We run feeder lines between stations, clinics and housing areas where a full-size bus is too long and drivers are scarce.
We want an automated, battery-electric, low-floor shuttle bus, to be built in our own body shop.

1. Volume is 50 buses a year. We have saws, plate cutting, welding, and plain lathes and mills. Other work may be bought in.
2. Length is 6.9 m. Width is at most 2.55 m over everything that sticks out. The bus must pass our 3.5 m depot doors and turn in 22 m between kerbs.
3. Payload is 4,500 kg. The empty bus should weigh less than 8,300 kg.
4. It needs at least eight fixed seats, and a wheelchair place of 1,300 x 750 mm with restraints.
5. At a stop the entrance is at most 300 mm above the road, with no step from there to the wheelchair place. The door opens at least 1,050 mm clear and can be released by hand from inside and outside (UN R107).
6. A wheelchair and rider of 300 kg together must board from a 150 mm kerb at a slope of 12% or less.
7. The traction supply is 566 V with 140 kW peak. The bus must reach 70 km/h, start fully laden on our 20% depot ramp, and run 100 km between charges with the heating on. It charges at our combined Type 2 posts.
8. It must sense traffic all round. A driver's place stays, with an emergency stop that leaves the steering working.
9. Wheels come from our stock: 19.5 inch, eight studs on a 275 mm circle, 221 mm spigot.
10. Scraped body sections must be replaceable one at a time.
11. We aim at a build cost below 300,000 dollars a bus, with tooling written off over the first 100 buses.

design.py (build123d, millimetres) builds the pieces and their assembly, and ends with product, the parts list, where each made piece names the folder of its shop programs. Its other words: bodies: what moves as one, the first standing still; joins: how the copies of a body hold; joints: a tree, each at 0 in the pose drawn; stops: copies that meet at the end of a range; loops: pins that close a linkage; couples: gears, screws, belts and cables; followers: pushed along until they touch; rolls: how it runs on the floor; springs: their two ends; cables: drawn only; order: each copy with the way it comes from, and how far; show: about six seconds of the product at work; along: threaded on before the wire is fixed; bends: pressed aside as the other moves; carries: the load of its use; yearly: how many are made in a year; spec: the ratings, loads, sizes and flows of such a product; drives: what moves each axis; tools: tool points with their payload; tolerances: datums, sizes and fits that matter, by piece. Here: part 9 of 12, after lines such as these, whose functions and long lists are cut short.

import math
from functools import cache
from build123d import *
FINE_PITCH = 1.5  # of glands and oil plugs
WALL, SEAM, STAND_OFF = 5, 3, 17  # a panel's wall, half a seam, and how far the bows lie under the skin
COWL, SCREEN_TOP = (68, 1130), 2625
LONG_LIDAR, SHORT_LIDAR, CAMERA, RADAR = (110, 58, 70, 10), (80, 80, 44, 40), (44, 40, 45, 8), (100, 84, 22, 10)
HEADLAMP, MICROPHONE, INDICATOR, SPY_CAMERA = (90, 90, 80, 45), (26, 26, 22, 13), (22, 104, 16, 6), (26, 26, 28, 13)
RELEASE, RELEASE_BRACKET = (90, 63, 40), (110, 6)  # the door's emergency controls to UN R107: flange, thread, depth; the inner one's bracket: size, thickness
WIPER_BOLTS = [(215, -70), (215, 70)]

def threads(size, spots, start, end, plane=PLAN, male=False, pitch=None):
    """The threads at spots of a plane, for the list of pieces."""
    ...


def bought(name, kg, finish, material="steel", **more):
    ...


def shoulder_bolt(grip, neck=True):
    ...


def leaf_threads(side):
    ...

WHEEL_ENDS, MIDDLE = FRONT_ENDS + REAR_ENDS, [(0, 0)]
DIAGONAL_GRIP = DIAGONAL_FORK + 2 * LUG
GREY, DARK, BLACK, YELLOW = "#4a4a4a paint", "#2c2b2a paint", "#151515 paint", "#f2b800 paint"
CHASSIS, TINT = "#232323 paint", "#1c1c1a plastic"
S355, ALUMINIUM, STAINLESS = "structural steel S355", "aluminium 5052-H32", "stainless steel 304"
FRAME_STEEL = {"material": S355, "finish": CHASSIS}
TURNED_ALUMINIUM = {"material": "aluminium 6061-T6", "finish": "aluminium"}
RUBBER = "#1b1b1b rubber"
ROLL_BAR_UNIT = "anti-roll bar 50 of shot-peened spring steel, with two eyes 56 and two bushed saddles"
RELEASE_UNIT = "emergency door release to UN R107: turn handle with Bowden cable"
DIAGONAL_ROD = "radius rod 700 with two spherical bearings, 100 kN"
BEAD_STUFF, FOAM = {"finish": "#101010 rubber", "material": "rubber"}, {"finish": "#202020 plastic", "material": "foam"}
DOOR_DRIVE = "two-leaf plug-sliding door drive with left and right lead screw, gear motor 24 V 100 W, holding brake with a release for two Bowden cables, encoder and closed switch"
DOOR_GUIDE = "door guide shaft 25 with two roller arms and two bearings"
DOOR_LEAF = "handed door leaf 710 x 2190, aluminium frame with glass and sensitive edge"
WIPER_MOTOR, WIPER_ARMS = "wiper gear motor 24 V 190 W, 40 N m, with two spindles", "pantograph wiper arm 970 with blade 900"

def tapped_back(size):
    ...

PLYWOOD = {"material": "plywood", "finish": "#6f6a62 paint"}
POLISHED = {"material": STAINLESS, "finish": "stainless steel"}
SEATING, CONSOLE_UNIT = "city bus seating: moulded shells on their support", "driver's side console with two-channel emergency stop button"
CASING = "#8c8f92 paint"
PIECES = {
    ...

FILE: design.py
    "Spring seat": {"folder": "spring_seat", **FRAME_STEEL},
    "Radius rod": bought("radius rod 450 with two narrow eyes 56", 5.3, BLACK),
    "Roll bar": bought(ROLL_BAR_UNIT, 21, BLACK),
    "Roll bar saddle": bought(ROLL_BAR_UNIT, 1.5, "zinc steel"),
    "Roll bar seat": {"folder": "roll_bar_seat", **FRAME_STEEL},
    "Drop link": bought("anti-roll bar link 140 with clevis and eye 56, 60 kN", 2.5, BLACK),
    "Diagonal post": {"folder": "diagonal_post", **FRAME_STEEL},
    "Diagonal lug": {"folder": "diagonal_lug", **FRAME_STEEL},
    "Diagonal rod": bought(DIAGONAL_ROD, 5.5, BLACK),
    "Diagonal ball": bought(DIAGONAL_ROD, 0.25, "steel"),
    "Diagonal bolt": shoulder_bolt(DIAGONAL_GRIP),
    "Body bead": bought("polyurethane adhesive, beads of the cab, the quarters, the tail and the roofs", 52.8, **BEAD_STUFF),
    "Pane bead": bought("polyurethane adhesive, beads of a saloon pane and the panel below", 3.4, **BEAD_STUFF),
    "Roof light bead": bought("polyurethane adhesive, bead of a roof light", 0.34, **BEAD_STUFF),
    "Sealing foam": bought("two-part polyurethane sealing foam, gunned between frame and skin", 0.7, **FOAM),
    "Screen flange": {"folder": "screen_flange", **FRAME_STEEL},
    "Left spacer set": bought("set of EPP spacers for the left wall", 0.6, **FOAM),
    "Right spacer set": bought("set of EPP spacers for the right wall", 0.5, **FOAM),
    "Spoiler spacer": bought("EPP spacer of the spoiler", 0.9, **FOAM),
    "Front absorber": bought("set of three EPP energy absorbers, front", 0.8, **FOAM),
    "Rear absorber": bought("EPP energy absorber, rear", 0.1, **FOAM),
    "Front bumper stay": {"folder": "front_bumper_stay", **FRAME_STEEL},
    "Bumper stud": bought("bonding stud M8 x 18 on a plate 50", 0.035, "zinc steel", threads=threads(8, MIDDLE, 2, 20, male=True)),
    "Rear bumper stay": {"folder": "rear_bumper_stay", **FRAME_STEEL},
    "Left vent frame": bought("toughened tinted cab pane, left", 0.3, "#0c0c0c rubber", "rubber EPDM"),
    "Right vent frame": bought("toughened tinted cab pane, right", 0.3, "#0c0c0c rubber", "rubber EPDM"),
    "Left vent pane": bought("toughened tinted cab pane, left", 2.1, TINT, "glass"),
    "Right vent pane": bought("toughened tinted cab pane, right", 2.1, TINT, "glass"),
    "Left louvre panel": {"folder": "left_louvre_panel", "material": ALUMINIUM, "finish": GREY},
    "Right louvre panel": {"folder": "right_louvre_panel", "material": ALUMINIUM, "finish": GREY},
    "Left side hatch": {"folder": "left_side_hatch", "material": "ASA", "finish": GREY},
    "Right side hatch": {"folder": "right_side_hatch", "material": "ASA", "finish": GREY},
    "Hatch block": {"folder": "hatch_block", **FRAME_STEEL},
    "Left camera bay": {"folder": "left_camera_bay", "material": "PA12", "finish": BLACK},
    "Right camera bay": {"folder": "right_camera_bay", "material": "PA12", "finish": BLACK},
    "Tail hatch": {"folder": "tail_hatch", "material": ALUMINIUM, "finish": GREY},
    "Hatch rail": {"folder": "hatch_rail", "material": "aluminium 6063-T6", "finish": GREY},
    "Hatch post": {"folder": "hatch_post", **FRAME_STEEL},
    "Hatch screw": {"bought": "ISO7380 M6x16"},
    "Tail lamp": bought("LED tail, stop and turn lamp 24 V 12 W", 0.6, "#a01010 plastic", "PC"),
    "Roof panel": {"folder": "roof_panel", "material": "aluminium 5052-H32", "finish": GREY},
    "Rear roof panel": {"folder": "rear_roof_panel", "material": "aluminium 5052-H32", "finish": GREY},
    "Roof light": bought("toughened tinted roof light 640 x 860 x 5", 6.8, TINT, "glass"),
    "Rocker": {"folder": "rocker", "material": "aluminium 6063-T6", "finish": DARK},
    "Sensor carrier": {"folder": "sensor_carrier", "material": ALUMINIUM, "finish": BLACK},
    "Middle hood": {"folder": "middle_hood", "material": "PA12", "finish": DARK},
    "Left hood cheek": {"folder": "left_hood_cheek", "material": "PA12", "finish": DARK},
    "Right hood cheek": {"folder": "right_hood_cheek", "material": "PA12", "finish": DARK},
    "Left corner pod": {"folder": "left_corner_pod", "material": "PA12", "finish": DARK},
    "Right corner pod": {"folder": "right_corner_pod", "material": "PA12", "finish": DARK},
    "Hood lid": {"folder": "hood_lid", "material": "ASA", "finish": DARK},
    "Rear bar middle": {"folder": "rear_bar_middle", "material": "PA12", "finish": DARK},
    "Rear bar cheek": {"folder": "rear_bar_cheek", "material": "aluminium 6063-T6", "finish": DARK},
    "Left rear bar end": {"folder": "left_rear_bar_end", "material": "PA12", "finish": DARK},
    "Right rear bar end": {"folder": "right_rear_bar_end", "material": "PA12", "finish": DARK},
    "Left waist pod": {"folder": "left_waist_pod", "material": "PA12", "finish": GREY},
    "Right waist pod": {"folder": "right_waist_pod", "material": "PA12", "finish": GREY},
    "Left waist fin": {"folder": "left_waist_fin", "material": "PA12", "finish": GREY},
    "Right waist fin": {"folder": "right_waist_fin", "material": "PA12", "finish": GREY},
    "Left mirror arm": {"folder": "left_mirror_arm", "material": "PA12", "finish": BLACK},
    "Right mirror arm": {"folder": "right_mirror_arm", "material": "PA12", "finish": BLACK},
    "Left lidar pod": {"folder": "left_lidar_pod", "material": "PA12", "finish": GREY},
    "Right lidar pod": {"folder": "right_lidar_pod", "material": "PA12", "finish": GREY},
    "Left lamp housing": {"folder": "left_lamp_housing", "material": "PA12", "finish": BLACK},
    "Right lamp housing": {"folder": "right_lamp_housing", "material": "PA12", "finish": BLACK},
    "Left lamp cowl": {"folder": "left_lamp_cowl", "material": "PA12", "finish": BLACK},
    "Right lamp cowl": {"folder": "right_lamp_cowl", "material": "PA12", "finish": BLACK},
    "Lamp bracket": {"folder": "lamp_bracket", **FRAME_STEEL},
    "Tapping screw": {"bought": "TAPPING 4.8x22"},
    "Left bumper corner": {"folder": "left_bumper_corner", "material": "ASA", "finish": DARK},
    "Right bumper corner": {"folder": "right_bumper_corner", "material": "ASA", "finish": DARK},
    "Corner absorber set": bought("pair of EPP energy absorbers, front corners", 0.2, **FOAM),
    "Radar bracket": {"folder": "radar_bracket", **FRAME_STEEL},
    "Long lidar": bought("long-range lidar 24 V 18 W, Ethernet", 0.9, "#08090c paint", "aluminium", threads=tapped_back(LONG_LIDAR)),
    "Lidar post": {"folder": "lidar_post", **TURNED_ALUMINIUM},
    "Lidar cooler": bought("finned cooler 50 x 50 with fan 24 V 2 W, 0.7 K/W", 0.4, "aluminium", "aluminium"),
    "Screw M5x20": {"bought": "ISO4762 M5x20"},
    "Short lidar": bought("short-range dome lidar 24 V 12 W, Ethernet", 0.7, "#08090c paint", "aluminium", threads=tapped_back(SHORT_LIDAR)),
    "Screw M5x12": {"bought": "ISO4762 M5x12"},
    "Camera": bought("camera 8 MP, 12 V 3 W over its coaxial link", 0.15, "#08090c paint", "aluminium"),
    "Side camera": bought("fisheye camera 3 MP, 12 V 2 W over its coaxial link", 0.05, "chrome", "aluminium"),
    "Radar": bought("radar 77 GHz, 24 V 5 W, CAN", 0.3, "#262626 plastic", "PBT-GF30", threads=tapped_back(RADAR)),
    "Microphone": bought("acoustic sensor 24 V 0.5 W", 0.03, "#262626 plastic", "PBT-GF30"),
    "Headlamp": bought("LED headlamp module 90 with two aiming screws, 24 V 20 W", 0.7, "chrome", "aluminium", threads=tapped_back(HEADLAMP)),
    "Side indicator": bought("LED side indicator 24 V 2 W", 0.05, "#c8c4b8 plastic", "PC"),
    "Fog lamp": bought("LED fog lamp 90, 24 V 8 W", 0.3, "chrome", "aluminium"),
    "Marker lamp": bought("LED end-outline marker lamp 24 V 1 W", 0.05, "#8a867c plastic", "PC"),
    "Side marker": bought("LED side marker lamp 120 x 36, 24 V 1 W", 0.04, "#8a867c plastic", "PC"),
    "Side reflector": bought("side reflector 120 x 26, self-adhesive", 0.02, "#3a3026 plastic", "acrylic"),
    "Mirror monitor": bought("12.3 inch mirror monitor on its arm, 24 V 15 W", 1.4, "#1c1c1c plastic", "ABS"),
    "Towing cap": {"folder": "towing_cap", "material": "PA12", "finish": GREY},
    "Door seal": bought("door portal seal, hollow section", 3, "#101010 rubber", "rubber EPDM"),
    "Guide plate": {"folder": "guide_plate", **FRAME_STEEL},
    "Guide bearing": bought(DOOR_GUIDE, 0.15, "aluminium", "aluminium"),
    "Front door guide": bought(DOOR_GUIDE, 4.5, "zinc steel"),
    "Rear door guide": bought(DOOR_GUIDE, 4.5, "zinc steel"),
    "Door shelf": {"folder": "door_shelf", **FRAME_STEEL},
    "Door drive base": bought(DOOR_DRIVE, 9, "aluminium", "aluminium"),
    "Outer door track": bought(DOOR_DRIVE, 0.5, "#e8e8e0 plastic", "acetal (POM)"),
    "Inner door track": bought(DOOR_DRIVE, 1.1, "#e8e8e0 plastic", "acetal (POM)"),
    "Door carriage": bought(DOOR_DRIVE, 11, "steel"),
    "Door motor": bought(DOOR_DRIVE, 1.8, BLACK),
    "Emergency release": bought(RELEASE_UNIT, 0.3, "#c81414 paint", "aluminium", threads=threads(RELEASE[1], MIDDLE, 0, -RELEASE[2], male=True, pitch=FINE_PITCH)),
    "Release nut": bought(f"lock nut M{RELEASE[1]} x 1.5", 0.09, "brass", "brass", threads=threads(RELEASE[1], MIDDLE, 0, 8, pitch=FINE_PITCH)),
    "Release bracket": {"folder": "release_bracket", **FRAME_STEEL},
    "Door screw": bought(DOOR_DRIVE, 4, "steel"),
    "Front hanger": bought(DOOR_DRIVE, 2.6, "aluminium", "aluminium"),
    "Rear hanger": bought(DOOR_DRIVE, 2.6, "aluminium", "aluminium"),
    "Front leaf frame": bought(DOOR_LEAF, 14, BLACK, "aluminium", threads=leaf_threads(-1)),
    "Leaf glass": bought(DOOR_LEAF, 19, TINT, "glass"),
    "Wear strip": bought(DOOR_LEAF, 0.2, "stainless steel"),
    "Front leaf rubber": bought(DOOR_LEAF, 1, "#101010 rubber", "rubber EPDM"),
    "Rear leaf frame": bought(DOOR_LEAF, 14, BLACK, "aluminium", threads=leaf_threads(1)),
    "Rear leaf rubber": bought(DOOR_LEAF, 1, "#101010 rubber", "rubber EPDM"),
    "Ramp": {"folder": "ramp", "material": ALUMINIUM, "finish": "aluminium"},
    "Ramp knuckle": {"folder": "ramp_knuckle", **TURNED_ALUMINIUM},
    "Ramp lug": {"folder": "ramp_lug", **FRAME_STEEL},
    "Ramp pin": bought("hardened stainless pin 12 x 60 with knurled end", 0.053, "stainless steel"),
    "Wiper motor": bought(WIPER_MOTOR, 4.5, BLACK, threads=threads(8, WIPER_BOLTS, COWL[1] - SEAM, COWL[1] - 25)),
    "Wiper spindle": bought(WIPER_MOTOR, 0.25, "steel"),
    "Wiper arm": bought(WIPER_ARMS, 1.2, BLACK),
    "Wiper blade": bought(WIPER_ARMS, 0.6, BLACK),
    "Wiper rubber": bought(WIPER_ARMS, 0.012, RUBBER, "rubber NR"),
    "Cab heel wall": {"folder": "cab_heel_wall", **FRAME_STEEL},
    "Tip up post": {"folder": "tip_up_post", **FRAME_STEEL},
    "Rear deck": {"folder": "rear_deck", **FRAME_STEEL},
    "Shelf post": {"folder": "shelf_post", **FRAME_STEEL},
    "Shelf side beam": {"folder": "shelf_side_beam", **FRAME_STEEL},
    "Shelf cross beam": {"folder": "shelf_cross_beam", **FRAME_STEEL},
    "Equipment shelf": {"folder": "equipment_shelf", **FRAME_STEEL},
    "Duct bush": bought("ribbed cable bush 80", 0.012, "#202020 plastic", "PA6"),
    "Cab duct bush": bought("ribbed cable bush 50", 0.005, "#202020 plastic", "PA6"),
    "Earth stud": bought("earth stud M8 with toothed collar and nut", 0.02, "zinc steel", threads=threads(8, MIDDLE, 0, -8, male=True)),
    "Valve tray": {"folder": "valve_tray", **FRAME_STEEL},
    "Inlet bracket": {"folder": "inlet_bracket", **FRAME_STEEL},
    "Anchor bar": {"folder": "anchor_bar", **FRAME_STEEL},
    "Podium": {"folder": "podium", **FRAME_STEEL},
    "Podium floor": {"folder": "podium_floor", **FRAME_STEEL},
    "Seat post": {"folder": "seat_post", **FRAME_STEEL},
    "Front floor": {"folder": "front_floor", **PLYWOOD},
    "Middle floor": {"folder": "middle_floor", **PLYWOOD},
    "Rear floor": {"folder": "rear_floor", **PLYWOOD},
    "Ramp tray": {"folder": "ramp_tray", **PLYWOOD},
    "Bulkhead half": {"folder": "bulkhead_half", "material": "plywood", "finish": "#d8d6d0 paint"},
    "Air duct": bought("air duct 310 x 420 with grille", 0.9, "#d8d6d0 plastic", "ABS"),
    "Ceiling duct": bought("air duct 240 x 200 x 3600 with slot outlets and five LED spots, 24 V 15 W", 6.6, "#d8d6d0 plastic", "ABS"),
    "Ceiling panel": {"folder": "ceiling_panel", "material": "ASA", "finish": "#d8d6d0 plastic"},
    "Passenger seat": bought(SEATING, 6, "#55554f plastic", "PP"),
    "Double seat support": bought(SEATING, 9.6, BLACK),
    "Single seat support": bought(SEATING, 6.6, BLACK),
    "Bolt M10x25": {"bought": "ISO4017 M10x25"},
    "Bench support": bought(SEATING, 16, BLACK),
    "Door pole": {"folder": "door_pole", **POLISHED},
    "Aisle pole": {"folder": "aisle_pole", **POLISHED},
    "Pole flange": {"folder": "pole_flange", **POLISHED},
    "Wheelchair backrest": bought("padded wheelchair backrest on its legs, with three-point belt", 14, "#2a2a2a plastic"),
    "Tie down": bought("wheelchair tie-down retractor with belt and hook, ISO 10542", 1.4, "#b01818 paint"),
    "Partition": bought("glass door partition on its legs", 14, "clear", "glass"),
    "Tip up seat": bought("tip-up seat, folded", 8, "#55554f plastic", "PP"),
    "Driver seat": bought("air-sprung driver's seat", 42, "#26262a plastic"),
    "Console": bought("driver's console with display and input and output module", 14, "#1c1c1c plastic", "ABS"),
    "Side console": bought(CONSOLE_UNIT, 4, "#1c1c1c plastic", "ABS"),
    "Stop button": bought(CONSOLE_UNIT, 0.1, "#c81414 plastic", "PC"),
    "Pedal unit": bought("brake and accelerator pedals with two-channel travel sensors, 24 V 1 W", 3, BLACK, "aluminium"),
    "Bolt M8x25": {"bought": "ISO4017 M8x25"},
    "Nut M8": {"bought": "ISO7040 M8"},
    "Battery pack": bought("NMC battery pack 566 V 42 kWh with management unit, contactors, fuse and thermistors", 333, "aluminium", "aluminium"),
    "Bolt M12x30": {"bought": "ISO4017 M12x30"},
    "Service battery": bought("lead-acid battery set 24 V 110 Ah in its clamped tray, with fuse", 62, "#1c1c1c plastic", "PP"),
    "Distribution box": bought("fused distribution box 566 V 400 A with contactors and insulation monitor", 26, "#d2691e paint", "aluminium"),
    "Compressor": bought("electric air compressor 566 V 3 kW, 10 bar", 68, CASING, "aluminium"),
    "Converter": bought("water-cooled DC/DC converter 566 V to 24 V, 200 A", 9, "aluminium", "aluminium"),
    "Steering pump": bought("electro-hydraulic steering pump 566 V 2 kW with tank", 18, BLACK),
    "Air dryer": bought("air dryer with safety valve, four-circuit protection valve, and rear brake and levelling valves, 24 V 60 W", 19, BLACK, "aluminium"),
    "Front valve block": bought("front brake and levelling valve block, 24 V 40 W", 6, BLACK, "aluminium"),
    "Charge inlet": bought("combined Type 2 charging inlet 250 A with lock and lid", 1.5, "#1c1c1c plastic", "PA6-GF30"),
    "Charger": bought("water-cooled on-board charger 22 kW with fuse and residual current monitor", 24, "aluminium", "aluminium"),
    "Heat pump": bought("cabin heat pump 566 V 8 kW, 24 kW cooling, with chiller, its pump and expansion vessel, supply plenum and exhaust duct", 167, CASING, "aluminium"),
    "Radiator": bought("radiator with fan 24 V 300 W, its shroud, coolant pump and header tank 2 l with pressure cap", 28.2, BLACK, "aluminium"),
    "Computer": bought("driving computer with fallback controller, Ethernet switch and CAN gateway, 24 V 900 W", 45, CASING, "aluminium"),
    "Air tank": bought("air tank 18 l, 12.5 bar, with drain valve, on its saddle", 14, BLACK),
    "Equipment bolt": {"bought": "ISO4017 M8x16"},
    "Controller base": {"folder": "controller_base", "material": ALUMINIUM, "finish": "aluminium"},
    "Board standoff": {"bought": "STANDOFF M3x10"},
    "Stop board": {"folder": "stop_board", "material": "FR4", "finish": "#14552a plastic"},
    "Board screw": {"bought": "ISO4762 M3x8"},
    "Controller cover": {"folder": "controller_cover", "material": "PA12", "finish": CASING},
}


def some(piece, first, last):
    return [f"{piece}-{k}" for k in range(first, last + 1)]


BODIES = {
    "frame": [],
    "left knuckle": ["Left knuckle-1", "Front carrier plate-1", "Axle bearing cone-1", "Axle bearing cone-2", "Hub nut-1", "Front caliper-1", *some("Screw M16x40", 33, 36),
        "Steering arm-1", "Kingpin bush-1", "Kingpin bush-2", "Pivot nut-23", "Ball stud-1", *some("Bolt M20x45", 1, 4), "Steering arm screw-1", "Steering arm screw-2",
        "Front cone spacer-1", *some("Dowel", 1, 4)],
    "right knuckle": ["Right knuckle-1", "Front carrier plate-2", "Axle bearing cone-3", "Axle bearing cone-4", "Hub nut-2", "Front caliper-2",
        *some("Screw M16x40", 37, 40), "Steering arm-2", "Kingpin bush-3", "Kingpin bush-4", "Pivot nut-24", "Ball stud-2", *some("Bolt M20x45", 5, 8),
        "Steering arm screw-3", "Steering arm screw-4", "Front cone spacer-2", *some("Dowel", 5, 8)],
    "axle": ["Spindle-1", "Spindle-2", "Carrier plate-1", "Carrier plate-2", *some("Axle bearing cone", 5, 8), "Hub nut-3", "Hub nut-4", "Rear caliper-1",
        "Rear caliper-2", *some("Screw M16x40", 41, 48), "Pivot nut-15", "Pivot nut-16", *some("Pivot nut", 25, 28), "Pivot nut-34", "Spring piston-3", "Spring piston-4",
        "Rear spring buffer-1", "Rear spring buffer-2", "Bolt M16x35-1", "Bolt M16x35-2", "Fork bolt-3", "Fork bolt-4", "Gear case-1", "Gear case-2", "Case cord-1",
        "Oil plug-1", "Breather-1", "Cage shim-1", "Cage shim-2", *some("Shaft shim", 1, 4), "Dowel-9", "Dowel-10", "Axle bearing cup-9",
        "Axle bearing cup-10", *some("Shaft bearing cup", 1, 4), "Rotor bearing outer-1", "Rotor bearing outer-2", *some("Screw M12x45", 1, 28),
        "Motor seal-1", "Case end cap-1", "Motor housing-1", "Motor foot-1", *some("Screw M12x45", 29, 34), "Motor stator-1", "Resolver stator-1",
        "Motor bearing outer-1", "Motor end shield-1", *some("Bolt M8x25", 7, 12), *some("Motor gland", 1, 5), "Resolver gland-1", "Inverter-1",
        *some("Inverter screw", 1, 3), "Axle flange-1", "Axle flange-2", "Flange ring-1", "Flange ring-2", "Axle tube-1", "Axle tube-2", *some("Axle bracket", 1, 4),
        "Spring seat-1", "Spring seat-2", *some("Screw M16x40", 51, 66), *some("Fork bolt", 9, 12), "Diagonal lug-3", "Diagonal lug-4", "Diagonal ball-2",
        "Diagonal bolt-2", "Rear cone spacer-1", "Rear cone spacer-2", "Shaft shim-5", "Shaft shim-6", "Motor vent-1", "Motor foot ring-1", "End shield ring-1",
        "Wave spring-1", *some("Screw M5x20", 1, 3), "Oil union-1", "Oil union-2", "Oil pump-1", "Bolt M8x25-5", "Bolt M8x25-6", "Fork bolt-17", "Fork bolt-18",
        "Pivot nut-35", "Pivot nut-36"],
    "left front wheel": ["Front hub-1", "Axle bearing cup-1", "Axle bearing cup-2", "Hub seal-1", *some("Wheel stud", 1, 8), "Brake disc-1", *some("Screw M16x40", 1, 8),
        "Hub cap-1", "Hub ring-1", *some("Bolt M16x35", 3, 10), "Front rim-1", "Front tyre-1", *some("Wheel nut", 1, 8), "Wheel cover-1", "Cover bolt-1"],
    "right front wheel": ["Front hub-2", "Axle bearing cup-3", "Axle bearing cup-4", "Hub seal-2", *some("Wheel stud", 9, 16), "Brake disc-2", *some("Screw M16x40", 9, 16),
        "Hub cap-2", "Hub ring-2", *some("Bolt M16x35", 11, 18), "Front rim-2", "Front tyre-2", *some("Wheel nut", 9, 16), "Wheel cover-2", "Cover bolt-2"],
    "left rear wheel": ["Hub-1", "Axle bearing cup-5", "Axle bearing cup-6", "Hub seal-3", *some("Wheel stud", 17, 24), "Brake disc-3", *some("Screw M16x40", 17, 24),
        "Half shaft-1", "Drive plate-1", "Hub cap-3", "Hub ring-3", "Hub ring-5", *some("Drive plate bolt", 1, 8), "Rear rim-1", "Rear rim-2", "Rear tyre-1",
        "Rear tyre-2", *some("Wheel nut", 17, 24), "Cover post-1", "Wheel cover-3", "Cover bolt-3", "Side gear-1"],
    "right rear wheel": ["Hub-2", "Axle bearing cup-7", "Axle bearing cup-8", "Hub seal-4", *some("Wheel stud", 25, 32), "Brake disc-4", *some("Screw M16x40", 25, 32),
        "Half shaft-2", "Drive plate-2", "Hub cap-4", "Hub ring-4", "Hub ring-6", *some("Drive plate bolt", 9, 16), "Rear rim-3", "Rear rim-4", "Rear tyre-3",
        "Rear tyre-4", *some("Wheel nut", 25, 32), "Cover post-2", "Wheel cover-4", "Cover bolt-4", "Side gear-2"],
    "left upright": ["Left trunnion-1", "Left trunnion-2", "Thrust washer-1", "Kingpin shim-1", "Kingpin-1", "Kingpin screw-1", "Kingpin screw-2", "Pivot nut-9",
        "Pivot nut-10", "Outer pivot bolt-1", "Outer pivot bolt-2", "Kingpin nut-1"],
    "right upright": ["Right trunnion-1", "Right trunnion-2", "Thrust washer-2", "Kingpin shim-2", "Kingpin-2", "Kingpin screw-3", "Kingpin screw-4", "Pivot nut-11",
        "Pivot nut-12", "Outer pivot bolt-3", "Outer pivot bolt-4", "Kingpin nut-2"],
    "left lower wishbone": ["Lower wishbone-1", *some("Wishbone eye", 1, 4), "Damper lug-1", "Damper lug-2", *some("Wishbone bush", 1, 4), "Pivot nut-13", "Fork bolt-1"],
    "right lower wishbone": ["Lower wishbone-2", *some("Wishbone eye", 5, 8), "Damper lug-3", "Damper lug-4", *some("Wishbone bush", 5, 8), "Pivot nut-14", "Fork bolt-2"],
    "left upper wishbone": ["Upper wishbone-1", *some("Wishbone eye", 9, 12), *some("Wishbone bush", 9, 12), "Spring piston-1", "Front spring buffer-1",
        "Screw M16x40-49"],
    "right upper wishbone": ["Upper wishbone-2", *some("Wishbone eye", 13, 16), *some("Wishbone bush", 13, 16), "Spring piston-2", "Front spring buffer-2",
        "Screw M16x40-50"],
    "drop arm": ["Pivot nut-21", "Drop arm-1", "Inner ball stud-1", "Bolt M20x45-9"],
    "idler arm": ["Pivot nut-22", "Idler arm-1", "Inner ball stud-2", "Bolt M20x45-10"],
    "centre link": ["Centre link-1", "Centre link bush-1", "Centre link bush-2"],
    "left front damper tube": ["Damper tube-1", "Rubber bush-1"],
    "right front damper tube": ["Damper tube-2", "Rubber bush-2"],
    "left rear damper tube": ["Damper tube-3", "Rubber bush-5"],
    "right rear damper tube": ["Damper tube-4", "Rubber bush-6"],
    "left front damper rod": ["Front damper rod-1", "Rubber bush-3"],
    "right front damper rod": ["Front damper rod-2", "Rubber bush-4"],
    "left rear damper rod": ["Damper rod-1", "Rubber bush-7"],
    "right rear damper rod": ["Damper rod-2", "Rubber bush-8"],
    "column": ["Steering worm-1", "Actuator rotor-1", "Column shaft-1"],
    "left track rod": ["Track rod-1"],
    "right track rod": ["Track rod-2"],
    "steering wheel": ["Steering wheel-1"],
    "differential": ["Differential cage-1", "Ring gear-1", *some("Ring gear bolt", 1, 12), "Axle bearing cone-9", "Axle bearing cone-10"],
    "final shaft": ["Final pinion shaft-1", "Wheel key-1", "Second wheel-1", "Shaft bearing cone-1", "Shaft bearing cone-2"],
    "middle shaft": ["Middle pinion shaft-1", "Wheel key-2", "First wheel-1", "Shaft bearing cone-3", "Shaft bearing cone-4"],
    "motor rotor": ["Motor shaft-1", "Rotor bearing inner-1", "Rotor bearing inner-2", "Rotor key-1", "Motor rotor-1", "Resolver rotor-1", "Motor bearing inner-1"],
    "left lower link": ["Radius rod-1", "Rubber bush-9", "Rubber bush-10"],
    "left upper link": ["Radius rod-2", "Rubber bush-11", "Rubber bush-12"],
    "right lower link": ["Radius rod-3", "Rubber bush-13", "Rubber bush-14"],
    "right upper link": ["Radius rod-4", "Rubber bush-15", "Rubber bush-16"],
    "roll bar": ["Roll bar-1", "Rubber bush-17", "Rubber bush-18"],
    "left drop link": ["Drop link-1", "Rubber bush-19", "Fork bolt-19", "Pivot nut-37"],
    "right drop link": ["Drop link-2", "Rubber bush-20", "Fork bolt-20", "Pivot nut-38"],
    "diagonal rod": ["Diagonal rod-1"],
    "front guide": ["Front door guide-1"],
    "rear guide": ["Rear door guide-1"],
    "door carriage": ["Door carriage-1", "Door motor-1"],
    "door screw": ["Door screw-1"],
    "front leaf": ["Front hanger-1", "Front leaf frame-1", "Leaf glass-1", "Wear strip-1", "Front leaf rubber-1", "Bolt M12x30-19", "Bolt M12x30-20"],
    "rear leaf": ["Rear hanger-1", "Rear leaf frame-1", "Leaf glass-2", "Wear strip-2", "Rear leaf rubber-1", "Bolt M12x30-21", "Bolt M12x30-22"],
    "ramp": ["Ramp-1", "Ramp knuckle-1", "Ramp knuckle-2"],
    "wiper arm": ["Wiper spindle-1", "Wiper arm-1"],
    "wiper guide": ["Wiper spindle-2", "Wiper arm-2"],
    "wiper blade": ["Wiper blade-1", "Wiper rubber-1"],
}

# Welds are MAG fillet welds, and butt welds where a piece is bevelled for them; glue is elastic polyurethane
JOINS = [
    ["Left spacer set-1", "Side panel-1", "glue"], ["Left spacer set-1", "Side panel-2", "glue"], ["Right spacer set-1", "Side panel-3", "glue"],
    ["Body bead-1", "Left fender-1", "glue"], ["Left spacer set-1", "Left fender-1", "glue"], ["Body bead-1", "Right fender-1", "glue"],
    ["Right spacer set-1", "Right fender-1", "glue"], ["Body bead-1", "Left pillar foot-1", "glue"], ["Body bead-1", "Right pillar foot-1", "glue"],
    ["Body bead-1", "Left pillar cover-1", "glue"], ["Left mirror arm-1", "Left pillar cover-1", "glue"], ["Marker lamp-1", "Left pillar cover-1", "glue"],
    ["Body bead-1", "Right pillar cover-1", "glue"], ["Right mirror arm-1", "Right pillar cover-1", "glue"], ["Marker lamp-2", "Right pillar cover-1", "glue"],
    ["Body bead-1", "Left cab fairing-1", "glue"], ["Body bead-1", "Right cab fairing-1", "glue"], ["Left spoiler-1", "Left front cove-1", "glue"],

    ["Spoiler spacer-1", "Left spoiler-1", "glue"], ["Right spoiler-1", "Right front cove-1", "glue"], ["Spoiler spacer-1", "Right spoiler-1", "glue"],
    ["Left lidar pod-1", "Left front cove-1", "glue"], ["Right lidar pod-1", "Right front cove-1", "glue"], ["Left rear bar end-1", "Left rear cove-1", "glue"],
    ["Right rear bar end-1", "Right rear cove-1", "glue"], ["Rear bar middle-1", "Rear roof-1", "glue"], ["Rear bar cheek-1", "Rear roof-1", "glue"],
    ["Rear bar cheek-2", "Rear roof-1", "glue"], ["Left rear bar end-1", "Rear roof-1", "glue"], ["Right rear bar end-1", "Rear roof-1", "glue"],
    ["Body bead-1", "Left quarter panel-1", "glue"], ["Left spacer set-1", "Left quarter panel-1", "glue"], ["Left camera bay-1", "Left quarter panel-1", "glue"],
    ["Body bead-1", "Right quarter panel-1", "glue"], ["Right spacer set-1", "Right quarter panel-1", "glue"], ["Right camera bay-1", "Right quarter panel-1", "glue"],
    ["Body bead-1", "Tail cap-1", "glue"], ["Left spacer set-1", "Tail cap-1", "glue"], ["Right spacer set-1", "Tail cap-1", "glue"],
    ["Tail lamp-1", "Tail cap-1", "glue"],
    ["Tail lamp-2", "Tail cap-1", "glue"], ["Rear absorber-1", "Rear bumper-1", "glue"], ["Body bead-1", "Nose panel-1", "glue"],
    ["Front absorber-1", "Nose panel-1", "glue"], ["Front absorber-1", "Front bumper-1", "glue"], ["Corner absorber set-1", "Front bumper-1", "glue"],
    ["Fog lamp-1", "Front bumper-1", "glue"], ["Fog lamp-2", "Front bumper-1", "glue"],
    ["Towing cap-1", "Front bumper-1", "glue"], ["Body bead-1", "Windscreen-1", "glue"], ["Pane bead-1", "Saloon pane-1", "glue"], ["Pane bead-2", "Saloon pane-2", "glue"],
    ["Pane bead-3", "Saloon pane-3", "glue"], ["Body bead-1", "Left quarter pane-1", "glue"], ["Body bead-1", "Right quarter pane-1", "glue"],
    ["Body bead-1", "Left cab pane-1", "glue"], ["Left waist pod-1", "Left cab pane-1", "glue"], ["Left mirror arm-1", "Left cab pane-1", "glue"],
    ["Body bead-1", "Right cab pane-1", "glue"], ["Right waist pod-1", "Right cab pane-1", "glue"], ["Right mirror arm-1", "Right cab pane-1", "glue"],
    ["Body bead-1", "Left pillar pane-1", "glue"], ["Body bead-1", "Right pillar pane-1", "glue"], ["Sill-1", "Cross member-1", "weld"],
    ["Sill-1", "Cross member-2", "weld"], ["Sill-1", "Cross member-3", "weld"], ["Sill-1", "Cross member-4", "weld"], ["Sill-1", "Splash wall-2", "weld"],
    ["Rocker-2", "Sill-1", "glue"], ["Sill-1", "Cab heel wall-1", "weld"], ["Front floor-1", "Sill-1", "glue"], ["Middle floor-1", "Sill-1", "glue"],
    ["Rear floor-1", "Sill-1", "glue"], ["Sill-2", "Cross member-1", "weld"], ["Sill-2", "Cross member-2", "weld"], ["Sill-2", "Cross member-3", "weld"],
    ["Sill-2", "Cross member-4", "weld"], ["Sill-2", "Splash wall-1", "weld"], ["Rocker-1", "Sill-2", "glue"], ["Sill-2", "Ramp lug-1", "weld"],
    ["Sill-2", "Ramp lug-2", "weld"], ["Sill-2", "Cab heel wall-2", "weld"], ["Front floor-1", "Sill-2", "glue"], ["Middle floor-1", "Sill-2", "glue"],
    ["Rear floor-1", "Sill-2", "glue"], ["Ramp tray-1", "Sill-2", "glue"], ["Floor duct bush-1", "Cross member-1", "press"],
    ["Floor duct bush-2", "Cross member-1", "press"], ["Floor duct bush-3", "Cross member-1", "press"], ["Floor duct bush-4", "Cross member-1", "press"],
    ["Floor duct bush-5", "Cross member-1", "press"], ["Floor duct bush-6", "Cross member-1", "press"], ["Floor duct bush-7", "Cross member-1", "press"],
    ["Floor duct bush-8", "Cross member-1", "press"], ["Floor duct bush-9", "Cross member-1", "press"], ["Floor duct bush-10", "Cross member-1", "press"],
    ["Floor duct bush-11", "Cross member-1", "press"], ["Floor duct bush-12", "Cross member-1", "press"], ["Cross member-1", "Pack ledge-1", "weld"],
    ["Cross member-1", "Fire wall-1", "weld"], ["Cross member-1", "Floor bearer-1", "weld"], ["Cross member-1", "Floor bearer-2", "weld"],
    ["Cross member-1", "Floor bearer-3", "weld"], ["Cross member-1", "Front rail-1", "weld"], ["Cross member-1", "Front rail-2", "weld"],
    ["Cross member-1", "Cab steps-1", "weld"], ["Cross member-1", "Cab heel wall-1", "weld"], ["Cross member-1", "Cab heel wall-2", "weld"],
    ["Floor duct bush-13", "Cross member-2", "press"], ["Floor duct bush-14", "Cross member-2", "press"], ["Floor duct bush-15", "Cross member-2", "press"],
    ["Floor duct bush-16", "Cross member-2", "press"], ["Floor duct bush-17", "Cross member-2", "press"], ["Floor duct bush-18", "Cross member-2", "press"],
    ["Floor duct bush-19", "Cross member-2", "press"], ["Floor duct bush-20", "Cross member-2", "press"], ["Floor duct bush-21", "Cross member-2", "press"],
    ["Floor duct bush-22", "Cross member-2", "press"], ["Floor duct bush-23", "Cross member-2", "press"], ["Floor duct bush-24", "Cross member-2", "press"],
    ["Cross member-2", "Pack ledge-2", "weld"], ["Cross member-2", "Pack ledge-3", "weld"], ["Cross member-2", "Fire wall-1", "weld"],
    ["Cross member-2", "Fire wall-2", "weld"], ["Cross member-2", "Floor bearer-1", "weld"], ["Cross member-2", "Floor bearer-2", "weld"],
    ["Cross member-2", "Floor bearer-3", "weld"], ["Cross member-2", "Floor bearer-4", "weld"], ["Cross member-2", "Floor bearer-5", "weld"],
    ["Cross member-2", "Floor bearer-6", "weld"], ["Cross member-2", "Anchor bar-1", "weld"], ["Cross member-2", "Anchor bar-2", "weld"],
    ["Cross member-2", "Anchor bar-3", "weld"], ["Cross member-2", "Anchor bar-4", "weld"], ["Front floor-1", "Cross member-2", "glue"],
    ["Middle floor-1", "Cross member-2", "glue"], ["Ramp tray-1", "Cross member-2", "glue"], ["Floor duct bush-25", "Cross member-3", "press"],
    ["Floor duct bush-26", "Cross member-3", "press"], ["Floor duct bush-27", "Cross member-3", "press"], ["Floor duct bush-28", "Cross member-3", "press"],
    ["Floor duct bush-29", "Cross member-3", "press"], ["Floor duct bush-30", "Cross member-3", "press"], ["Floor duct bush-31", "Cross member-3", "press"],
    ["Floor duct bush-32", "Cross member-3", "press"], ["Floor duct bush-33", "Cross member-3", "press"], ["Floor duct bush-34", "Cross member-3", "press"],
    ["Floor duct bush-35", "Cross member-3", "press"], ["Floor duct bush-36", "Cross member-3", "press"], ["Cross member-3", "Pack ledge-4", "weld"],
    ["Cross member-3", "Pack ledge-5", "weld"], ["Cross member-3", "Fire wall-2", "weld"], ["Cross member-3", "Fire wall-3", "weld"],
    ["Cross member-3", "Floor bearer-4", "weld"], ["Cross member-3", "Floor bearer-5", "weld"], ["Cross member-3", "Floor bearer-6", "weld"],
    ["Cross member-3", "Floor bearer-7", "weld"], ["Cross member-3", "Floor bearer-8", "weld"], ["Cross member-3", "Floor bearer-9", "weld"],
    ["Cross member-3", "Anchor bar-1", "weld"], ["Cross member-3", "Anchor bar-2", "weld"], ["Cross member-3", "Anchor bar-3", "weld"],
    ["Cross member-3", "Anchor bar-4", "weld"], ["Middle floor-1", "Cross member-3", "glue"], ["Rear floor-1", "Cross member-3", "glue"],
    ["Floor duct bush-37", "Cross member-4", "press"], ["Floor duct bush-38", "Cross member-4", "press"], ["Floor duct bush-39", "Cross member-4", "press"],
    ["Floor duct bush-40", "Cross member-4", "press"], ["Floor duct bush-41", "Cross member-4", "press"], ["Floor duct bush-42", "Cross member-4", "press"],
    ["Floor duct bush-43", "Cross member-4", "press"], ["Floor duct bush-44", "Cross member-4", "press"], ["Floor duct bush-45", "Cross member-4", "press"],
    ["Floor duct bush-46", "Cross member-4", "press"], ["Floor duct bush-47", "Cross member-4", "press"], ["Floor duct bush-48", "Cross member-4", "press"],
    ["Cross member-4", "Pack ledge-6", "weld"], ["Cross member-4", "Fire wall-3", "weld"], ["Cross member-4", "Floor bearer-7", "weld"],
    ["Cross member-4", "Floor bearer-8", "weld"], ["Cross member-4", "Floor bearer-9", "weld"], ["Cross member-4", "Link hanger-1", "weld"],
    ["Cross member-4", "Link hanger-2", "weld"], ["Cross member-4", "Link hanger-3", "weld"], ["Cross member-4", "Link hanger-4", "weld"],
    ["Cross member-4", "Heel wall-1", "weld"], ["Cross member-4", "Diagonal post-1", "weld"], ["Fire wall-1", "Floor bearer-1", "weld"],
    ["Fire wall-1", "Floor bearer-2", "weld"], ["Fire wall-1", "Floor bearer-3", "weld"], ["Fire wall-2", "Floor bearer-4", "weld"],
    ["Fire wall-2", "Floor bearer-5", "weld"], ["Fire wall-2", "Floor bearer-6", "weld"], ["Fire wall-3", "Floor bearer-7", "weld"],
    ["Fire wall-3", "Floor bearer-8", "weld"], ["Fire wall-3", "Floor bearer-9", "weld"], ["Front floor-1", "Floor bearer-1", "glue"],
    ["Front floor-1", "Floor bearer-2", "glue"], ["Ramp tray-1", "Floor bearer-2", "glue"], ["Front floor-1", "Floor bearer-3", "glue"],
    ["Ramp tray-1", "Floor bearer-3", "glue"], ["Middle floor-1", "Floor bearer-4", "glue"], ["Middle floor-1", "Floor bearer-5", "glue"],
    ["Ramp tray-1", "Floor bearer-5", "glue"], ["Middle floor-1", "Floor bearer-6", "glue"], ["Ramp tray-1", "Floor bearer-6", "glue"],
    ["Rear floor-1", "Floor bearer-7", "glue"], ["Rear floor-1", "Floor bearer-8", "glue"], ["Rear floor-1", "Floor bearer-9", "glue"],
    ["Front rail-1", "Bumper beam-1", "weld"], ["Front rail-1", "Tower plate-1", "weld"], ["Front rail-1", "Tower plate-2", "weld"],
    ["Front rail-1", "Steering plate-1", "weld"], ["Front rail-1", "Valve tray-1", "weld"], ["Front rail-2", "Bumper beam-1", "weld"],
    ["Front rail-2", "Tower plate-1", "weld"], ["Front rail-2", "Tower plate-2", "weld"], ["Front rail-2", "Steering plate-1", "weld"],
    ["Front rail-2", "Valve tray-1", "weld"], ["Bumper beam-1", "Bumper post-1", "weld"], ["Bumper beam-1", "Bumper post-2", "weld"],
    ["Front absorber-1", "Bumper beam-1", "glue"], ["Bumper beam-1", "Radar bracket-1", "weld"], ["Bumper beam-2", "Bumper hanger-1", "weld"],
    ["Bumper beam-2", "Bumper hanger-2", "weld"], ["Rear absorber-1", "Bumper beam-2", "glue"], ["Bumper beam-2", "Radar bracket-2", "weld"],
    ["Tower plate-1", "Tower web-1", "weld"], ["Tower plate-1", "Tower web-2", "weld"], ["Tower plate-1", "Front spring cap-1", "weld"],
    ["Tower plate-1", "Front spring cap-2", "weld"], ["Tower plate-1", "Cab deck-1", "weld"], ["Inner pivot bolt-2", "Tower plate-1", "press"],
    ["Inner pivot bolt-3", "Tower plate-1", "press"], ["Inner pivot bolt-6", "Tower plate-1", "press"], ["Inner pivot bolt-7", "Tower plate-1", "press"],
    ["Tower plate-2", "Tower web-1", "weld"], ["Tower plate-2", "Tower web-2", "weld"], ["Tower plate-2", "Front spring cap-1", "weld"],
    ["Tower plate-2", "Front spring cap-2", "weld"], ["Tower plate-2", "Cab deck-1", "weld"], ["Inner pivot bolt-1", "Tower plate-2", "press"],
    ["Inner pivot bolt-4", "Tower plate-2", "press"], ["Inner pivot bolt-5", "Tower plate-2", "press"], ["Inner pivot bolt-8", "Tower plate-2", "press"],
    ["Tower web-1", "Pivot lug-1", "weld"], ["Tower web-1", "Pivot lug-2", "weld"], ["Tower web-2", "Pivot lug-3", "weld"], ["Tower web-2", "Pivot lug-4", "weld"],
    ["Front spring cap-1", "Damper lug-5", "weld"], ["Front spring cap-1", "Damper lug-6", "weld"], ["Front spring cap-2", "Damper lug-7", "weld"],
    ["Front spring cap-2", "Damper lug-8", "weld"], ["Steering plate-1", "Cab deck-1", "weld"], ["Splash wall-1", "Cab deck-1", "weld"],
    ["Right spacer set-1", "Splash wall-1", "glue"], ["Splash wall-2", "Cab deck-1", "weld"], ["Left spacer set-1", "Splash wall-2", "glue"],
    ["Bow foot-1", "Bow-1", "weld"], ["Bow foot-2", "Bow-2", "weld"], ["Bow foot-3", "Bow-3", "weld"], ["Bow foot-4", "Bow-4", "weld"],
    ["Bow foot-4", "Guide plate-1", "weld"], ["Bow foot-5", "Bow-5", "weld"], ["Bow foot-5", "Guide plate-3", "weld"], ["Bow foot-6", "Bow-6", "weld"],
    ["Bow-1", "Bow-4", "weld"], ["Bow-1", "Wall rail-1", "weld"], ["Bow-1", "Wall rail-5", "weld"], ["Bow-1", "Wall plate-1", "weld"], ["Bow-1", "Purlin-1", "weld"],
    ["Bow-1", "Left side beam-1", "weld"], ["Bow-1", "Roof web-1", "weld"], ["Pane bead-1", "Bow-1", "glue"], ["Body bead-1", "Bow-1", "glue"],
    ["Ceiling panel-1", "Bow-1", "glue"], ["Bow-2", "Bow-5", "weld"], ["Bow-2", "Wall rail-1", "weld"], ["Bow-2", "Wall rail-2", "weld"], ["Bow-2", "Wall rail-5", "weld"],
    ["Bow-2", "Wall rail-6", "weld"], ["Bow-2", "Wall plate-1", "weld"], ["Bow-2", "Wall plate-2", "weld"], ["Bow-2", "Purlin-1", "weld"], ["Bow-2", "Purlin-2", "weld"],
    ["Pane bead-1", "Bow-2", "glue"], ["Pane bead-2", "Bow-2", "glue"], ["Ceiling panel-1", "Bow-2", "glue"], ["Ceiling panel-2", "Bow-2", "glue"],
    ["Bow-3", "Bow-6", "weld"], ["Bow-3", "Wall rail-2", "weld"], ["Bow-3", "Wall rail-6", "weld"], ["Bow-3", "Wall plate-2", "weld"], ["Bow-3", "Purlin-2", "weld"],
    ["Bow-3", "Deck side rail-1", "weld"], ["Bow-3", "Rear cant rail-1", "weld"], ["Bow-3", "Rear purlin-1", "weld"], ["Pane bead-2", "Bow-3", "glue"],
    ["Body bead-1", "Bow-3", "glue"], ["Ceiling panel-2", "Bow-3", "glue"], ["Bow-4", "Wall rail-3", "weld"], ["Bow-4", "Purlin-3", "weld"],
    ["Bow-4", "Right side beam-1", "weld"], ["Bow-4", "Roof web-1", "weld"], ["Body bead-1", "Bow-4", "glue"], ["Door seal-1", "Bow-4", "glue"],
    ["Bow-4", "Guide plate-1", "weld"], ["Bow-4", "Guide plate-2", "weld"], ["Bow-4", "Door shelf-1", "weld"], ["Ceiling panel-1", "Bow-4", "glue"],
    ["Bow-5", "Wall rail-3", "weld"], ["Bow-5", "Wall rail-4", "weld"], ["Bow-5", "Wall rail-7", "weld"], ["Bow-5", "Wall plate-3", "weld"], ["Bow-5", "Purlin-3", "weld"],
    ["Bow-5", "Purlin-4", "weld"], ["Pane bead-3", "Bow-5", "glue"], ["Door seal-1", "Bow-5", "glue"], ["Bow-5", "Guide plate-3", "weld"],
    ["Bow-5", "Guide plate-4", "weld"], ["Bow-5", "Door shelf-1", "weld"], ["Ceiling panel-1", "Bow-5", "glue"], ["Ceiling panel-2", "Bow-5", "glue"],
    ["Bow-6", "Wall rail-4", "weld"], ["Bow-6", "Wall rail-7", "weld"], ["Bow-6", "Wall plate-3", "weld"], ["Bow-6", "Purlin-4", "weld"],
    ["Bow-6", "Deck side rail-2", "weld"], ["Bow-6", "Rear cant rail-2", "weld"], ["Bow-6", "Rear purlin-2", "weld"], ["Pane bead-3", "Bow-6", "glue"],
    ["Body bead-1", "Bow-6", "glue"], ["Ceiling panel-2", "Bow-6", "glue"], ["Door seal-1", "Wall rail-3", "glue"], ["Wall rail-3", "Door shelf-1", "weld"],
    ["Left spacer set-1", "Wall plate-1", "glue"], ["Left spacer set-1", "Wall plate-2", "glue"], ["Right spacer set-1", "Wall plate-3", "glue"],
    ["Purlin-2", "Pole flange-6", "weld"], ["Purlin-2", "Pole flange-8", "weld"], ["Purlin-3", "Pole flange-2", "weld"], ["Purlin-3", "Pole flange-4", "weld"],
    ["Link hanger-1", "Deck cross tube-1", "weld"], ["Link hanger-1", "Rear rail-2", "weld"], ["Fork bolt-15", "Link hanger-1", "press"],
    ["Fork bolt-16", "Link hanger-1", "press"], ["Link hanger-2", "Deck cross tube-1", "weld"], ["Link hanger-2", "Rear rail-2", "weld"],
    ["Link hanger-3", "Deck cross tube-1", "weld"], ["Link hanger-3", "Rear rail-1", "weld"], ["Link hanger-4", "Deck cross tube-1", "weld"],
    ["Link hanger-4", "Rear rail-1", "weld"], ["Fork bolt-13", "Link hanger-4", "press"], ["Fork bolt-14", "Link hanger-4", "press"],
    ["Deck cross tube-1", "Deck side rail-1", "weld"], ["Deck cross tube-1", "Deck side rail-2", "weld"], ["Deck cross tube-1", "Rear rail-1", "weld"],
    ["Deck cross tube-1", "Rear rail-2", "weld"], ["Deck cross tube-1", "Heel wall-1", "weld"], ["Deck cross tube-1", "Diagonal post-1", "weld"],
    ["Deck cross tube-1", "Rear deck-1", "weld"], ["Deck cross tube-2", "Deck side rail-1", "weld"], ["Deck cross tube-2", "Deck side rail-2", "weld"],
    ["Deck cross tube-2", "Rear rail-1", "weld"], ["Deck cross tube-2", "Rear rail-2", "weld"], ["Deck cross tube-2", "Rear splash wall-1", "weld"],
    ["Deck cross tube-2", "Rear splash wall-2", "weld"], ["Deck cross tube-2", "Bumper hanger-1", "weld"], ["Deck cross tube-2", "Bumper hanger-2", "weld"],
    ["Deck cross tube-2", "Rear deck-1", "weld"], ["Deck side rail-1", "Quarter post-1", "weld"], ["Body bead-1", "Deck side rail-1", "glue"],
    ["Deck side rail-2", "Quarter post-2", "weld"], ["Body bead-1", "Deck side rail-2", "glue"], ["Rear rail-1", "Rear spring cap-1", "weld"],
    ["Rear rail-1", "Rear deck-1", "weld"], ["Rear rail-2", "Rear spring cap-2", "weld"], ["Rear rail-2", "Rear deck-1", "weld"],
    ["Rear spring cap-1", "Damper lug-9", "weld"], ["Rear spring cap-1", "Damper lug-10", "weld"], ["Rear spring cap-2", "Damper lug-11", "weld"],
    ["Rear spring cap-2", "Damper lug-12", "weld"], ["Heel wall-1", "Podium-1", "weld"], ["Rear bow-1", "Rear bow-2", "weld"], ["Rear bow-1", "Rear cant rail-1", "weld"],
    ["Rear bow-1", "Rear purlin-1", "weld"], ["Body bead-1", "Rear bow-1", "glue"], ["Left spacer set-1", "Rear bow-1", "glue"],
    ["Rear bow-2", "Rear cant rail-2", "weld"], ["Rear bow-2", "Rear purlin-2", "weld"], ["Body bead-1", "Rear bow-2", "glue"],
    ["Right spacer set-1", "Rear bow-2", "glue"], ["Rear cant rail-1", "Quarter post-1", "weld"], ["Body bead-1", "Rear cant rail-1", "glue"],
    ["Rear cant rail-2", "Quarter post-2", "weld"], ["Body bead-1", "Rear cant rail-2", "glue"], ["Bulkhead half-1", "Rear purlin-1", "glue"],
    ["Bulkhead half-2", "Rear purlin-2", "glue"], ["Left spacer set-1", "Quarter post-1", "glue"], ["Right spacer set-1", "Quarter post-2", "glue"],
    ["Front absorber-1", "Bumper post-1", "glue"], ["Front absorber-1", "Bumper post-2", "glue"], ["Bumper hanger-1", "Rear deck-1", "weld"],
    ["Bumper hanger-2", "Rear deck-1", "weld"], ["Left side beam-1", "Cab deck-1", "weld"], ["Left side beam-1", "Left b post-1", "weld"],
    ["Right side beam-1", "Cab deck-1", "weld"], ["Right side beam-1", "Right b post-1", "weld"], ["Floor tie-1", "Cab deck-1", "weld"],
    ["Floor tie-1", "Lamp bracket-1", "weld"], ["Floor tie-1", "Lamp bracket-2", "weld"], ["Cab steps-1", "Step cheek-1", "weld"], ["Cab steps-1", "Step cheek-2", "weld"],
    ["Step cheek-1", "Tower plate-2", "weld"], ["Step cheek-2", "Tower plate-2", "weld"], ["Step cheek-1", "Splash wall-2", "weld"], ["Step cheek-2", "Splash wall-1", "weld"],
    ["Step cheek-1", "Cross member-1", "weld"], ["Step cheek-2", "Cross member-1", "weld"],
    ["Cab steps-1", "Cab deck-1", "weld"], ["Step cheek-1", "Cab deck-1", "weld"], ["Step cheek-1", "Cab heel wall-1", "weld"], ["Step cheek-2", "Cab deck-1", "weld"],
    ["Step cheek-2", "Cab heel wall-2", "weld"], ["Cab deck-1", "Left a post-1", "weld"], ["Cab deck-1", "Right a post-1", "weld"], ["Body bead-1", "Cab deck-1", "glue"],
    ["Cab deck-1", "Cab heel wall-1", "weld"], ["Cab deck-1", "Cab heel wall-2", "weld"], ["Cab duct bush-1", "Cab deck-1", "press"],
    ["Cab duct bush-2", "Cab deck-1", "press"], ["Left a post-1", "Left cab rail-1", "weld"], ["Left a post-1", "Cab waist-1", "weld"],
    ["Left a post-1", "Cowl tie-1", "weld"], ["Left a post-1", "Header tie-1", "weld"], ["Body bead-1", "Left a post-1", "glue"],
    ["Right a post-1", "Right cab rail-1", "weld"], ["Right a post-1", "Cab waist-2", "weld"], ["Right a post-1", "Cowl tie-1", "weld"],
    ["Right a post-1", "Header tie-1", "weld"], ["Body bead-1", "Right a post-1", "glue"], ["Left b post-1", "Left cab rail-1", "weld"],
    ["Left b post-1", "Cab waist-1", "weld"], ["Body bead-1", "Left b post-1", "glue"], ["Right b post-1", "Right cab rail-1", "weld"],
    ["Right b post-1", "Cab waist-2", "weld"], ["Body bead-1", "Right b post-1", "glue"], ["Roof web-1", "Left cab rail-1", "weld"],
    ["Roof web-1", "Right cab rail-1", "weld"], ["Roof web-1", "Cab purlin-1", "weld"], ["Roof web-1", "Cab purlin-2", "weld"], ["Body bead-1", "Cab waist-1", "glue"],
    ["Body bead-1", "Cab waist-2", "glue"], ["Cowl tie-1", "Cowl plate-1", "weld"], ["Header tie-1", "Header plate-1", "weld"], ["Body bead-1", "Cowl plate-1", "glue"],
    ["Header plate-1", "Header web-1", "weld"], ["Body bead-1", "Header plate-1", "glue"], ["Header web-1", "Cab purlin-1", "weld"],
    ["Header web-1", "Cab purlin-2", "weld"], ["Cab duct bush-3", "Header web-1", "press"], ["Cab duct bush-4", "Header web-1", "press"],
    ["Cab duct bush-5", "Header web-1", "press"], ["Carrier plate-1", "Axle tube-1", "weld"], ["Carrier plate-2", "Axle tube-2", "weld"],
    ["Axle bearing cup-1", "Front hub-1", "press"], ["Axle bearing cup-2", "Front hub-1", "press"], ["Hub seal-1", "Front hub-1", "press"],
    ["Wheel stud-1", "Front hub-1", "press"], ["Wheel stud-2", "Front hub-1", "press"], ["Wheel stud-3", "Front hub-1", "press"], ["Wheel stud-4", "Front hub-1", "press"],
    ["Wheel stud-5", "Front hub-1", "press"], ["Wheel stud-6", "Front hub-1", "press"], ["Wheel stud-7", "Front hub-1", "press"], ["Wheel stud-8", "Front hub-1", "press"],
    ["Axle bearing cup-3", "Front hub-2", "press"], ["Axle bearing cup-4", "Front hub-2", "press"], ["Hub seal-2", "Front hub-2", "press"],
    ["Wheel stud-9", "Front hub-2", "press"], ["Wheel stud-10", "Front hub-2", "press"], ["Wheel stud-11", "Front hub-2", "press"],
    ["Wheel stud-12", "Front hub-2", "press"], ["Wheel stud-13", "Front hub-2", "press"], ["Wheel stud-14", "Front hub-2", "press"],
    ["Wheel stud-15", "Front hub-2", "press"], ["Wheel stud-16", "Front hub-2", "press"], ["Axle bearing cup-5", "Hub-1", "press"],
    ["Axle bearing cup-6", "Hub-1", "press"], ["Hub seal-3", "Hub-1", "press"], ["Wheel stud-17", "Hub-1", "press"], ["Wheel stud-18", "Hub-1", "press"],
    ["Wheel stud-19", "Hub-1", "press"], ["Wheel stud-20", "Hub-1", "press"], ["Wheel stud-21", "Hub-1", "press"], ["Wheel stud-22", "Hub-1", "press"],
    ["Wheel stud-23", "Hub-1", "press"], ["Wheel stud-24", "Hub-1", "press"], ["Axle bearing cup-7", "Hub-2", "press"], ["Axle bearing cup-8", "Hub-2", "press"],
    ["Hub seal-4", "Hub-2", "press"], ["Wheel stud-25", "Hub-2", "press"], ["Wheel stud-26", "Hub-2", "press"], ["Wheel stud-27", "Hub-2", "press"],
    ["Wheel stud-28", "Hub-2", "press"], ["Wheel stud-29", "Hub-2", "press"], ["Wheel stud-30", "Hub-2", "press"], ["Wheel stud-31", "Hub-2", "press"],
    ["Wheel stud-32", "Hub-2", "press"], ["Kingpin bush-1", "Left knuckle-1", "press"], ["Kingpin bush-2", "Left knuckle-1", "press"],
    ["Kingpin bush-3", "Right knuckle-1", "press"], ["Kingpin bush-4", "Right knuckle-1", "press"], ["Lower wishbone-1", "Wishbone eye-1", "weld"],
    ["Lower wishbone-1", "Wishbone eye-2", "weld"], ["Lower wishbone-1", "Wishbone eye-3", "weld"], ["Lower wishbone-1", "Wishbone eye-4", "weld"],
    ["Lower wishbone-1", "Damper lug-1", "weld"], ["Lower wishbone-1", "Damper lug-2", "weld"], ["Lower wishbone-2", "Wishbone eye-5", "weld"],
    ["Lower wishbone-2", "Wishbone eye-6", "weld"], ["Lower wishbone-2", "Wishbone eye-7", "weld"], ["Lower wishbone-2", "Wishbone eye-8", "weld"],
    ["Lower wishbone-2", "Damper lug-3", "weld"], ["Lower wishbone-2", "Damper lug-4", "weld"], ["Upper wishbone-1", "Wishbone eye-9", "weld"],
    ["Upper wishbone-1", "Wishbone eye-10", "weld"], ["Upper wishbone-1", "Wishbone eye-11", "weld"], ["Upper wishbone-1", "Wishbone eye-12", "weld"],
    ["Upper wishbone-2", "Wishbone eye-13", "weld"], ["Upper wishbone-2", "Wishbone eye-14", "weld"], ["Upper wishbone-2", "Wishbone eye-15", "weld"],
    ["Upper wishbone-2", "Wishbone eye-16", "weld"], ["Wishbone bush-1", "Wishbone eye-1", "press"], ["Wishbone bush-2", "Wishbone eye-2", "press"],
    ["Wishbone bush-3", "Wishbone eye-3", "press"], ["Wishbone bush-4", "Wishbone eye-4", "press"], ["Wishbone bush-5", "Wishbone eye-5", "press"],
    ["Wishbone bush-6", "Wishbone eye-6", "press"], ["Wishbone bush-7", "Wishbone eye-7", "press"], ["Wishbone bush-8", "Wishbone eye-8", "press"],
    ["Wishbone bush-9", "Wishbone eye-9", "press"], ["Wishbone bush-10", "Wishbone eye-10", "press"], ["Wishbone bush-11", "Wishbone eye-11", "press"],
    ["Wishbone bush-12", "Wishbone eye-12", "press"], ["Wishbone bush-13", "Wishbone eye-13", "press"], ["Wishbone bush-14", "Wishbone eye-14", "press"],
    ["Wishbone bush-15", "Wishbone eye-15", "press"], ["Wishbone bush-16", "Wishbone eye-16", "press"], ["Fork bolt-1", "Damper lug-1", "press"],
    ["Fork bolt-2", "Damper lug-3", "press"], ["Fork bolt-5", "Damper lug-5", "press"], ["Fork bolt-6", "Damper lug-7", "press"], ["Fork bolt-7", "Damper lug-9", "press"],
    ["Fork bolt-8", "Damper lug-11", "press"], ["Front spring buffer-1", "Spring piston-1", "glue"], ["Front spring buffer-2", "Spring piston-2", "glue"],
    ["Rear spring buffer-1", "Spring piston-3", "glue"], ["Rear spring buffer-2", "Spring piston-4", "glue"], ["Fork bolt-3", "Axle bracket-3", "press"],
    ["Fork bolt-4", "Axle bracket-1", "press"], ["Centre link bush-1", "Centre link-1", "press"], ["Centre link bush-2", "Centre link-1", "press"],
    ["Dowel-9", "Gear case-1", "press"], ["Dowel-10", "Gear case-1", "press"], ["Axle bearing cup-9", "Gear case-1", "press"],
    ["Shaft bearing cup-1", "Gear case-1", "press"], ["Shaft bearing cup-3", "Gear case-1", "press"], ["Motor seal-1", "Gear case-1", "press"],
    ["Dowel-9", "Gear case-2", "press"], ["Dowel-10", "Gear case-2", "press"], ["Axle bearing cup-10", "Gear case-2", "press"],
    ["Shaft bearing cup-2", "Gear case-2", "press"], ["Shaft bearing cup-4", "Gear case-2", "press"], ["Case end cap-1", "Gear case-2", "press"],
    ["Axle bearing cone-9", "Differential cage-1", "press"], ["Axle bearing cone-10", "Differential cage-1", "press"], ["Second wheel-1", "Final pinion shaft-1", "press"],
    ["Shaft bearing cone-1", "Final pinion shaft-1", "press"], ["Shaft bearing cone-2", "Final pinion shaft-1", "press"],
    ["First wheel-1", "Middle pinion shaft-1", "press"], ["Shaft bearing cone-3", "Middle pinion shaft-1", "press"],
    ["Shaft bearing cone-4", "Middle pinion shaft-1", "press"], ["Rotor bearing inner-1", "Motor shaft-1", "press"], ["Rotor bearing inner-2", "Motor shaft-1", "press"],
    ["Resolver rotor-1", "Motor shaft-1", "press"], ["Motor bearing inner-1", "Motor shaft-1", "press"], ["Motor housing-1", "Motor foot-1", "weld"],
    ["Motor stator-1", "Motor housing-1", "press"],
    ["Axle flange-1", "Axle tube-1", "weld"], ["Axle flange-2", "Axle tube-2", "weld"], ["Axle tube-1", "Axle bracket-3", "weld"],
    ["Axle tube-1", "Axle bracket-4", "weld"], ["Axle tube-1", "Diagonal lug-3", "weld"], ["Axle tube-1", "Diagonal lug-4", "weld"],
    ["Axle tube-2", "Axle bracket-1", "weld"], ["Axle tube-2", "Axle bracket-2", "weld"], ["Axle bracket-1", "Spring seat-2", "weld"],
    ["Fork bolt-11", "Axle bracket-1", "press"], ["Fork bolt-12", "Axle bracket-1", "press"], ["Axle bracket-2", "Spring seat-2", "weld"],
    ["Axle bracket-3", "Spring seat-1", "weld"], ["Axle bracket-4", "Spring seat-1", "weld"], ["Fork bolt-9", "Axle bracket-4", "press"],
    ["Fork bolt-10", "Axle bracket-4", "press"], ["Diagonal post-1", "Diagonal lug-1", "weld"], ["Diagonal post-1", "Diagonal lug-2", "weld"],
    ["Diagonal bolt-1", "Diagonal lug-1", "press"], ["Diagonal bolt-2", "Diagonal lug-3", "press"], ["Body bead-1", "Left louvre panel-1", "glue"],
    ["Body bead-1", "Right louvre panel-1", "glue"], ["Body bead-1", "Rear deck-1", "glue"], ["Left spacer set-1", "Left louvre panel-1", "glue"],
    ["Right spacer set-1", "Right louvre panel-1", "glue"], ["Spoiler spacer-1", "Roof panel-1", "glue"], ["Left side hatch-1", "Radar-9", "glue"],
    ["Right side hatch-1", "Radar-10", "glue"], ["Left camera bay-1", "Side camera-3", "glue"], ["Right camera bay-1", "Side camera-4", "glue"],
    ["Sensor carrier-1", "Radar-1", "glue"], ["Sensor carrier-1", "Radar-2", "glue"], ["Hood lid-1", "Middle hood-1", "glue"], ["Middle hood-1", "Camera-1", "glue"],
    ["Hood lid-1", "Left hood cheek-1", "glue"], ["Hood lid-1", "Right hood cheek-1", "glue"], ["Left corner pod-1", "Camera-3", "glue"],
    ["Right corner pod-1", "Camera-4", "glue"], ["Rear bar middle-1", "Camera-2", "glue"], ["Left rear bar end-1", "Radar-3", "glue"],
    ["Right rear bar end-1", "Radar-4", "glue"], ["Left waist fin-1", "Left waist pod-1", "glue"], ["Left waist pod-1", "Side camera-1", "glue"],
    ["Left waist pod-1", "Radar-5", "glue"], ["Left waist pod-1", "Microphone-1", "glue"], ["Left waist pod-1", "Side indicator-1", "glue"],
    ["Right waist fin-1", "Right waist pod-1", "glue"], ["Right waist pod-1", "Side camera-2", "glue"], ["Right waist pod-1", "Radar-6", "glue"],
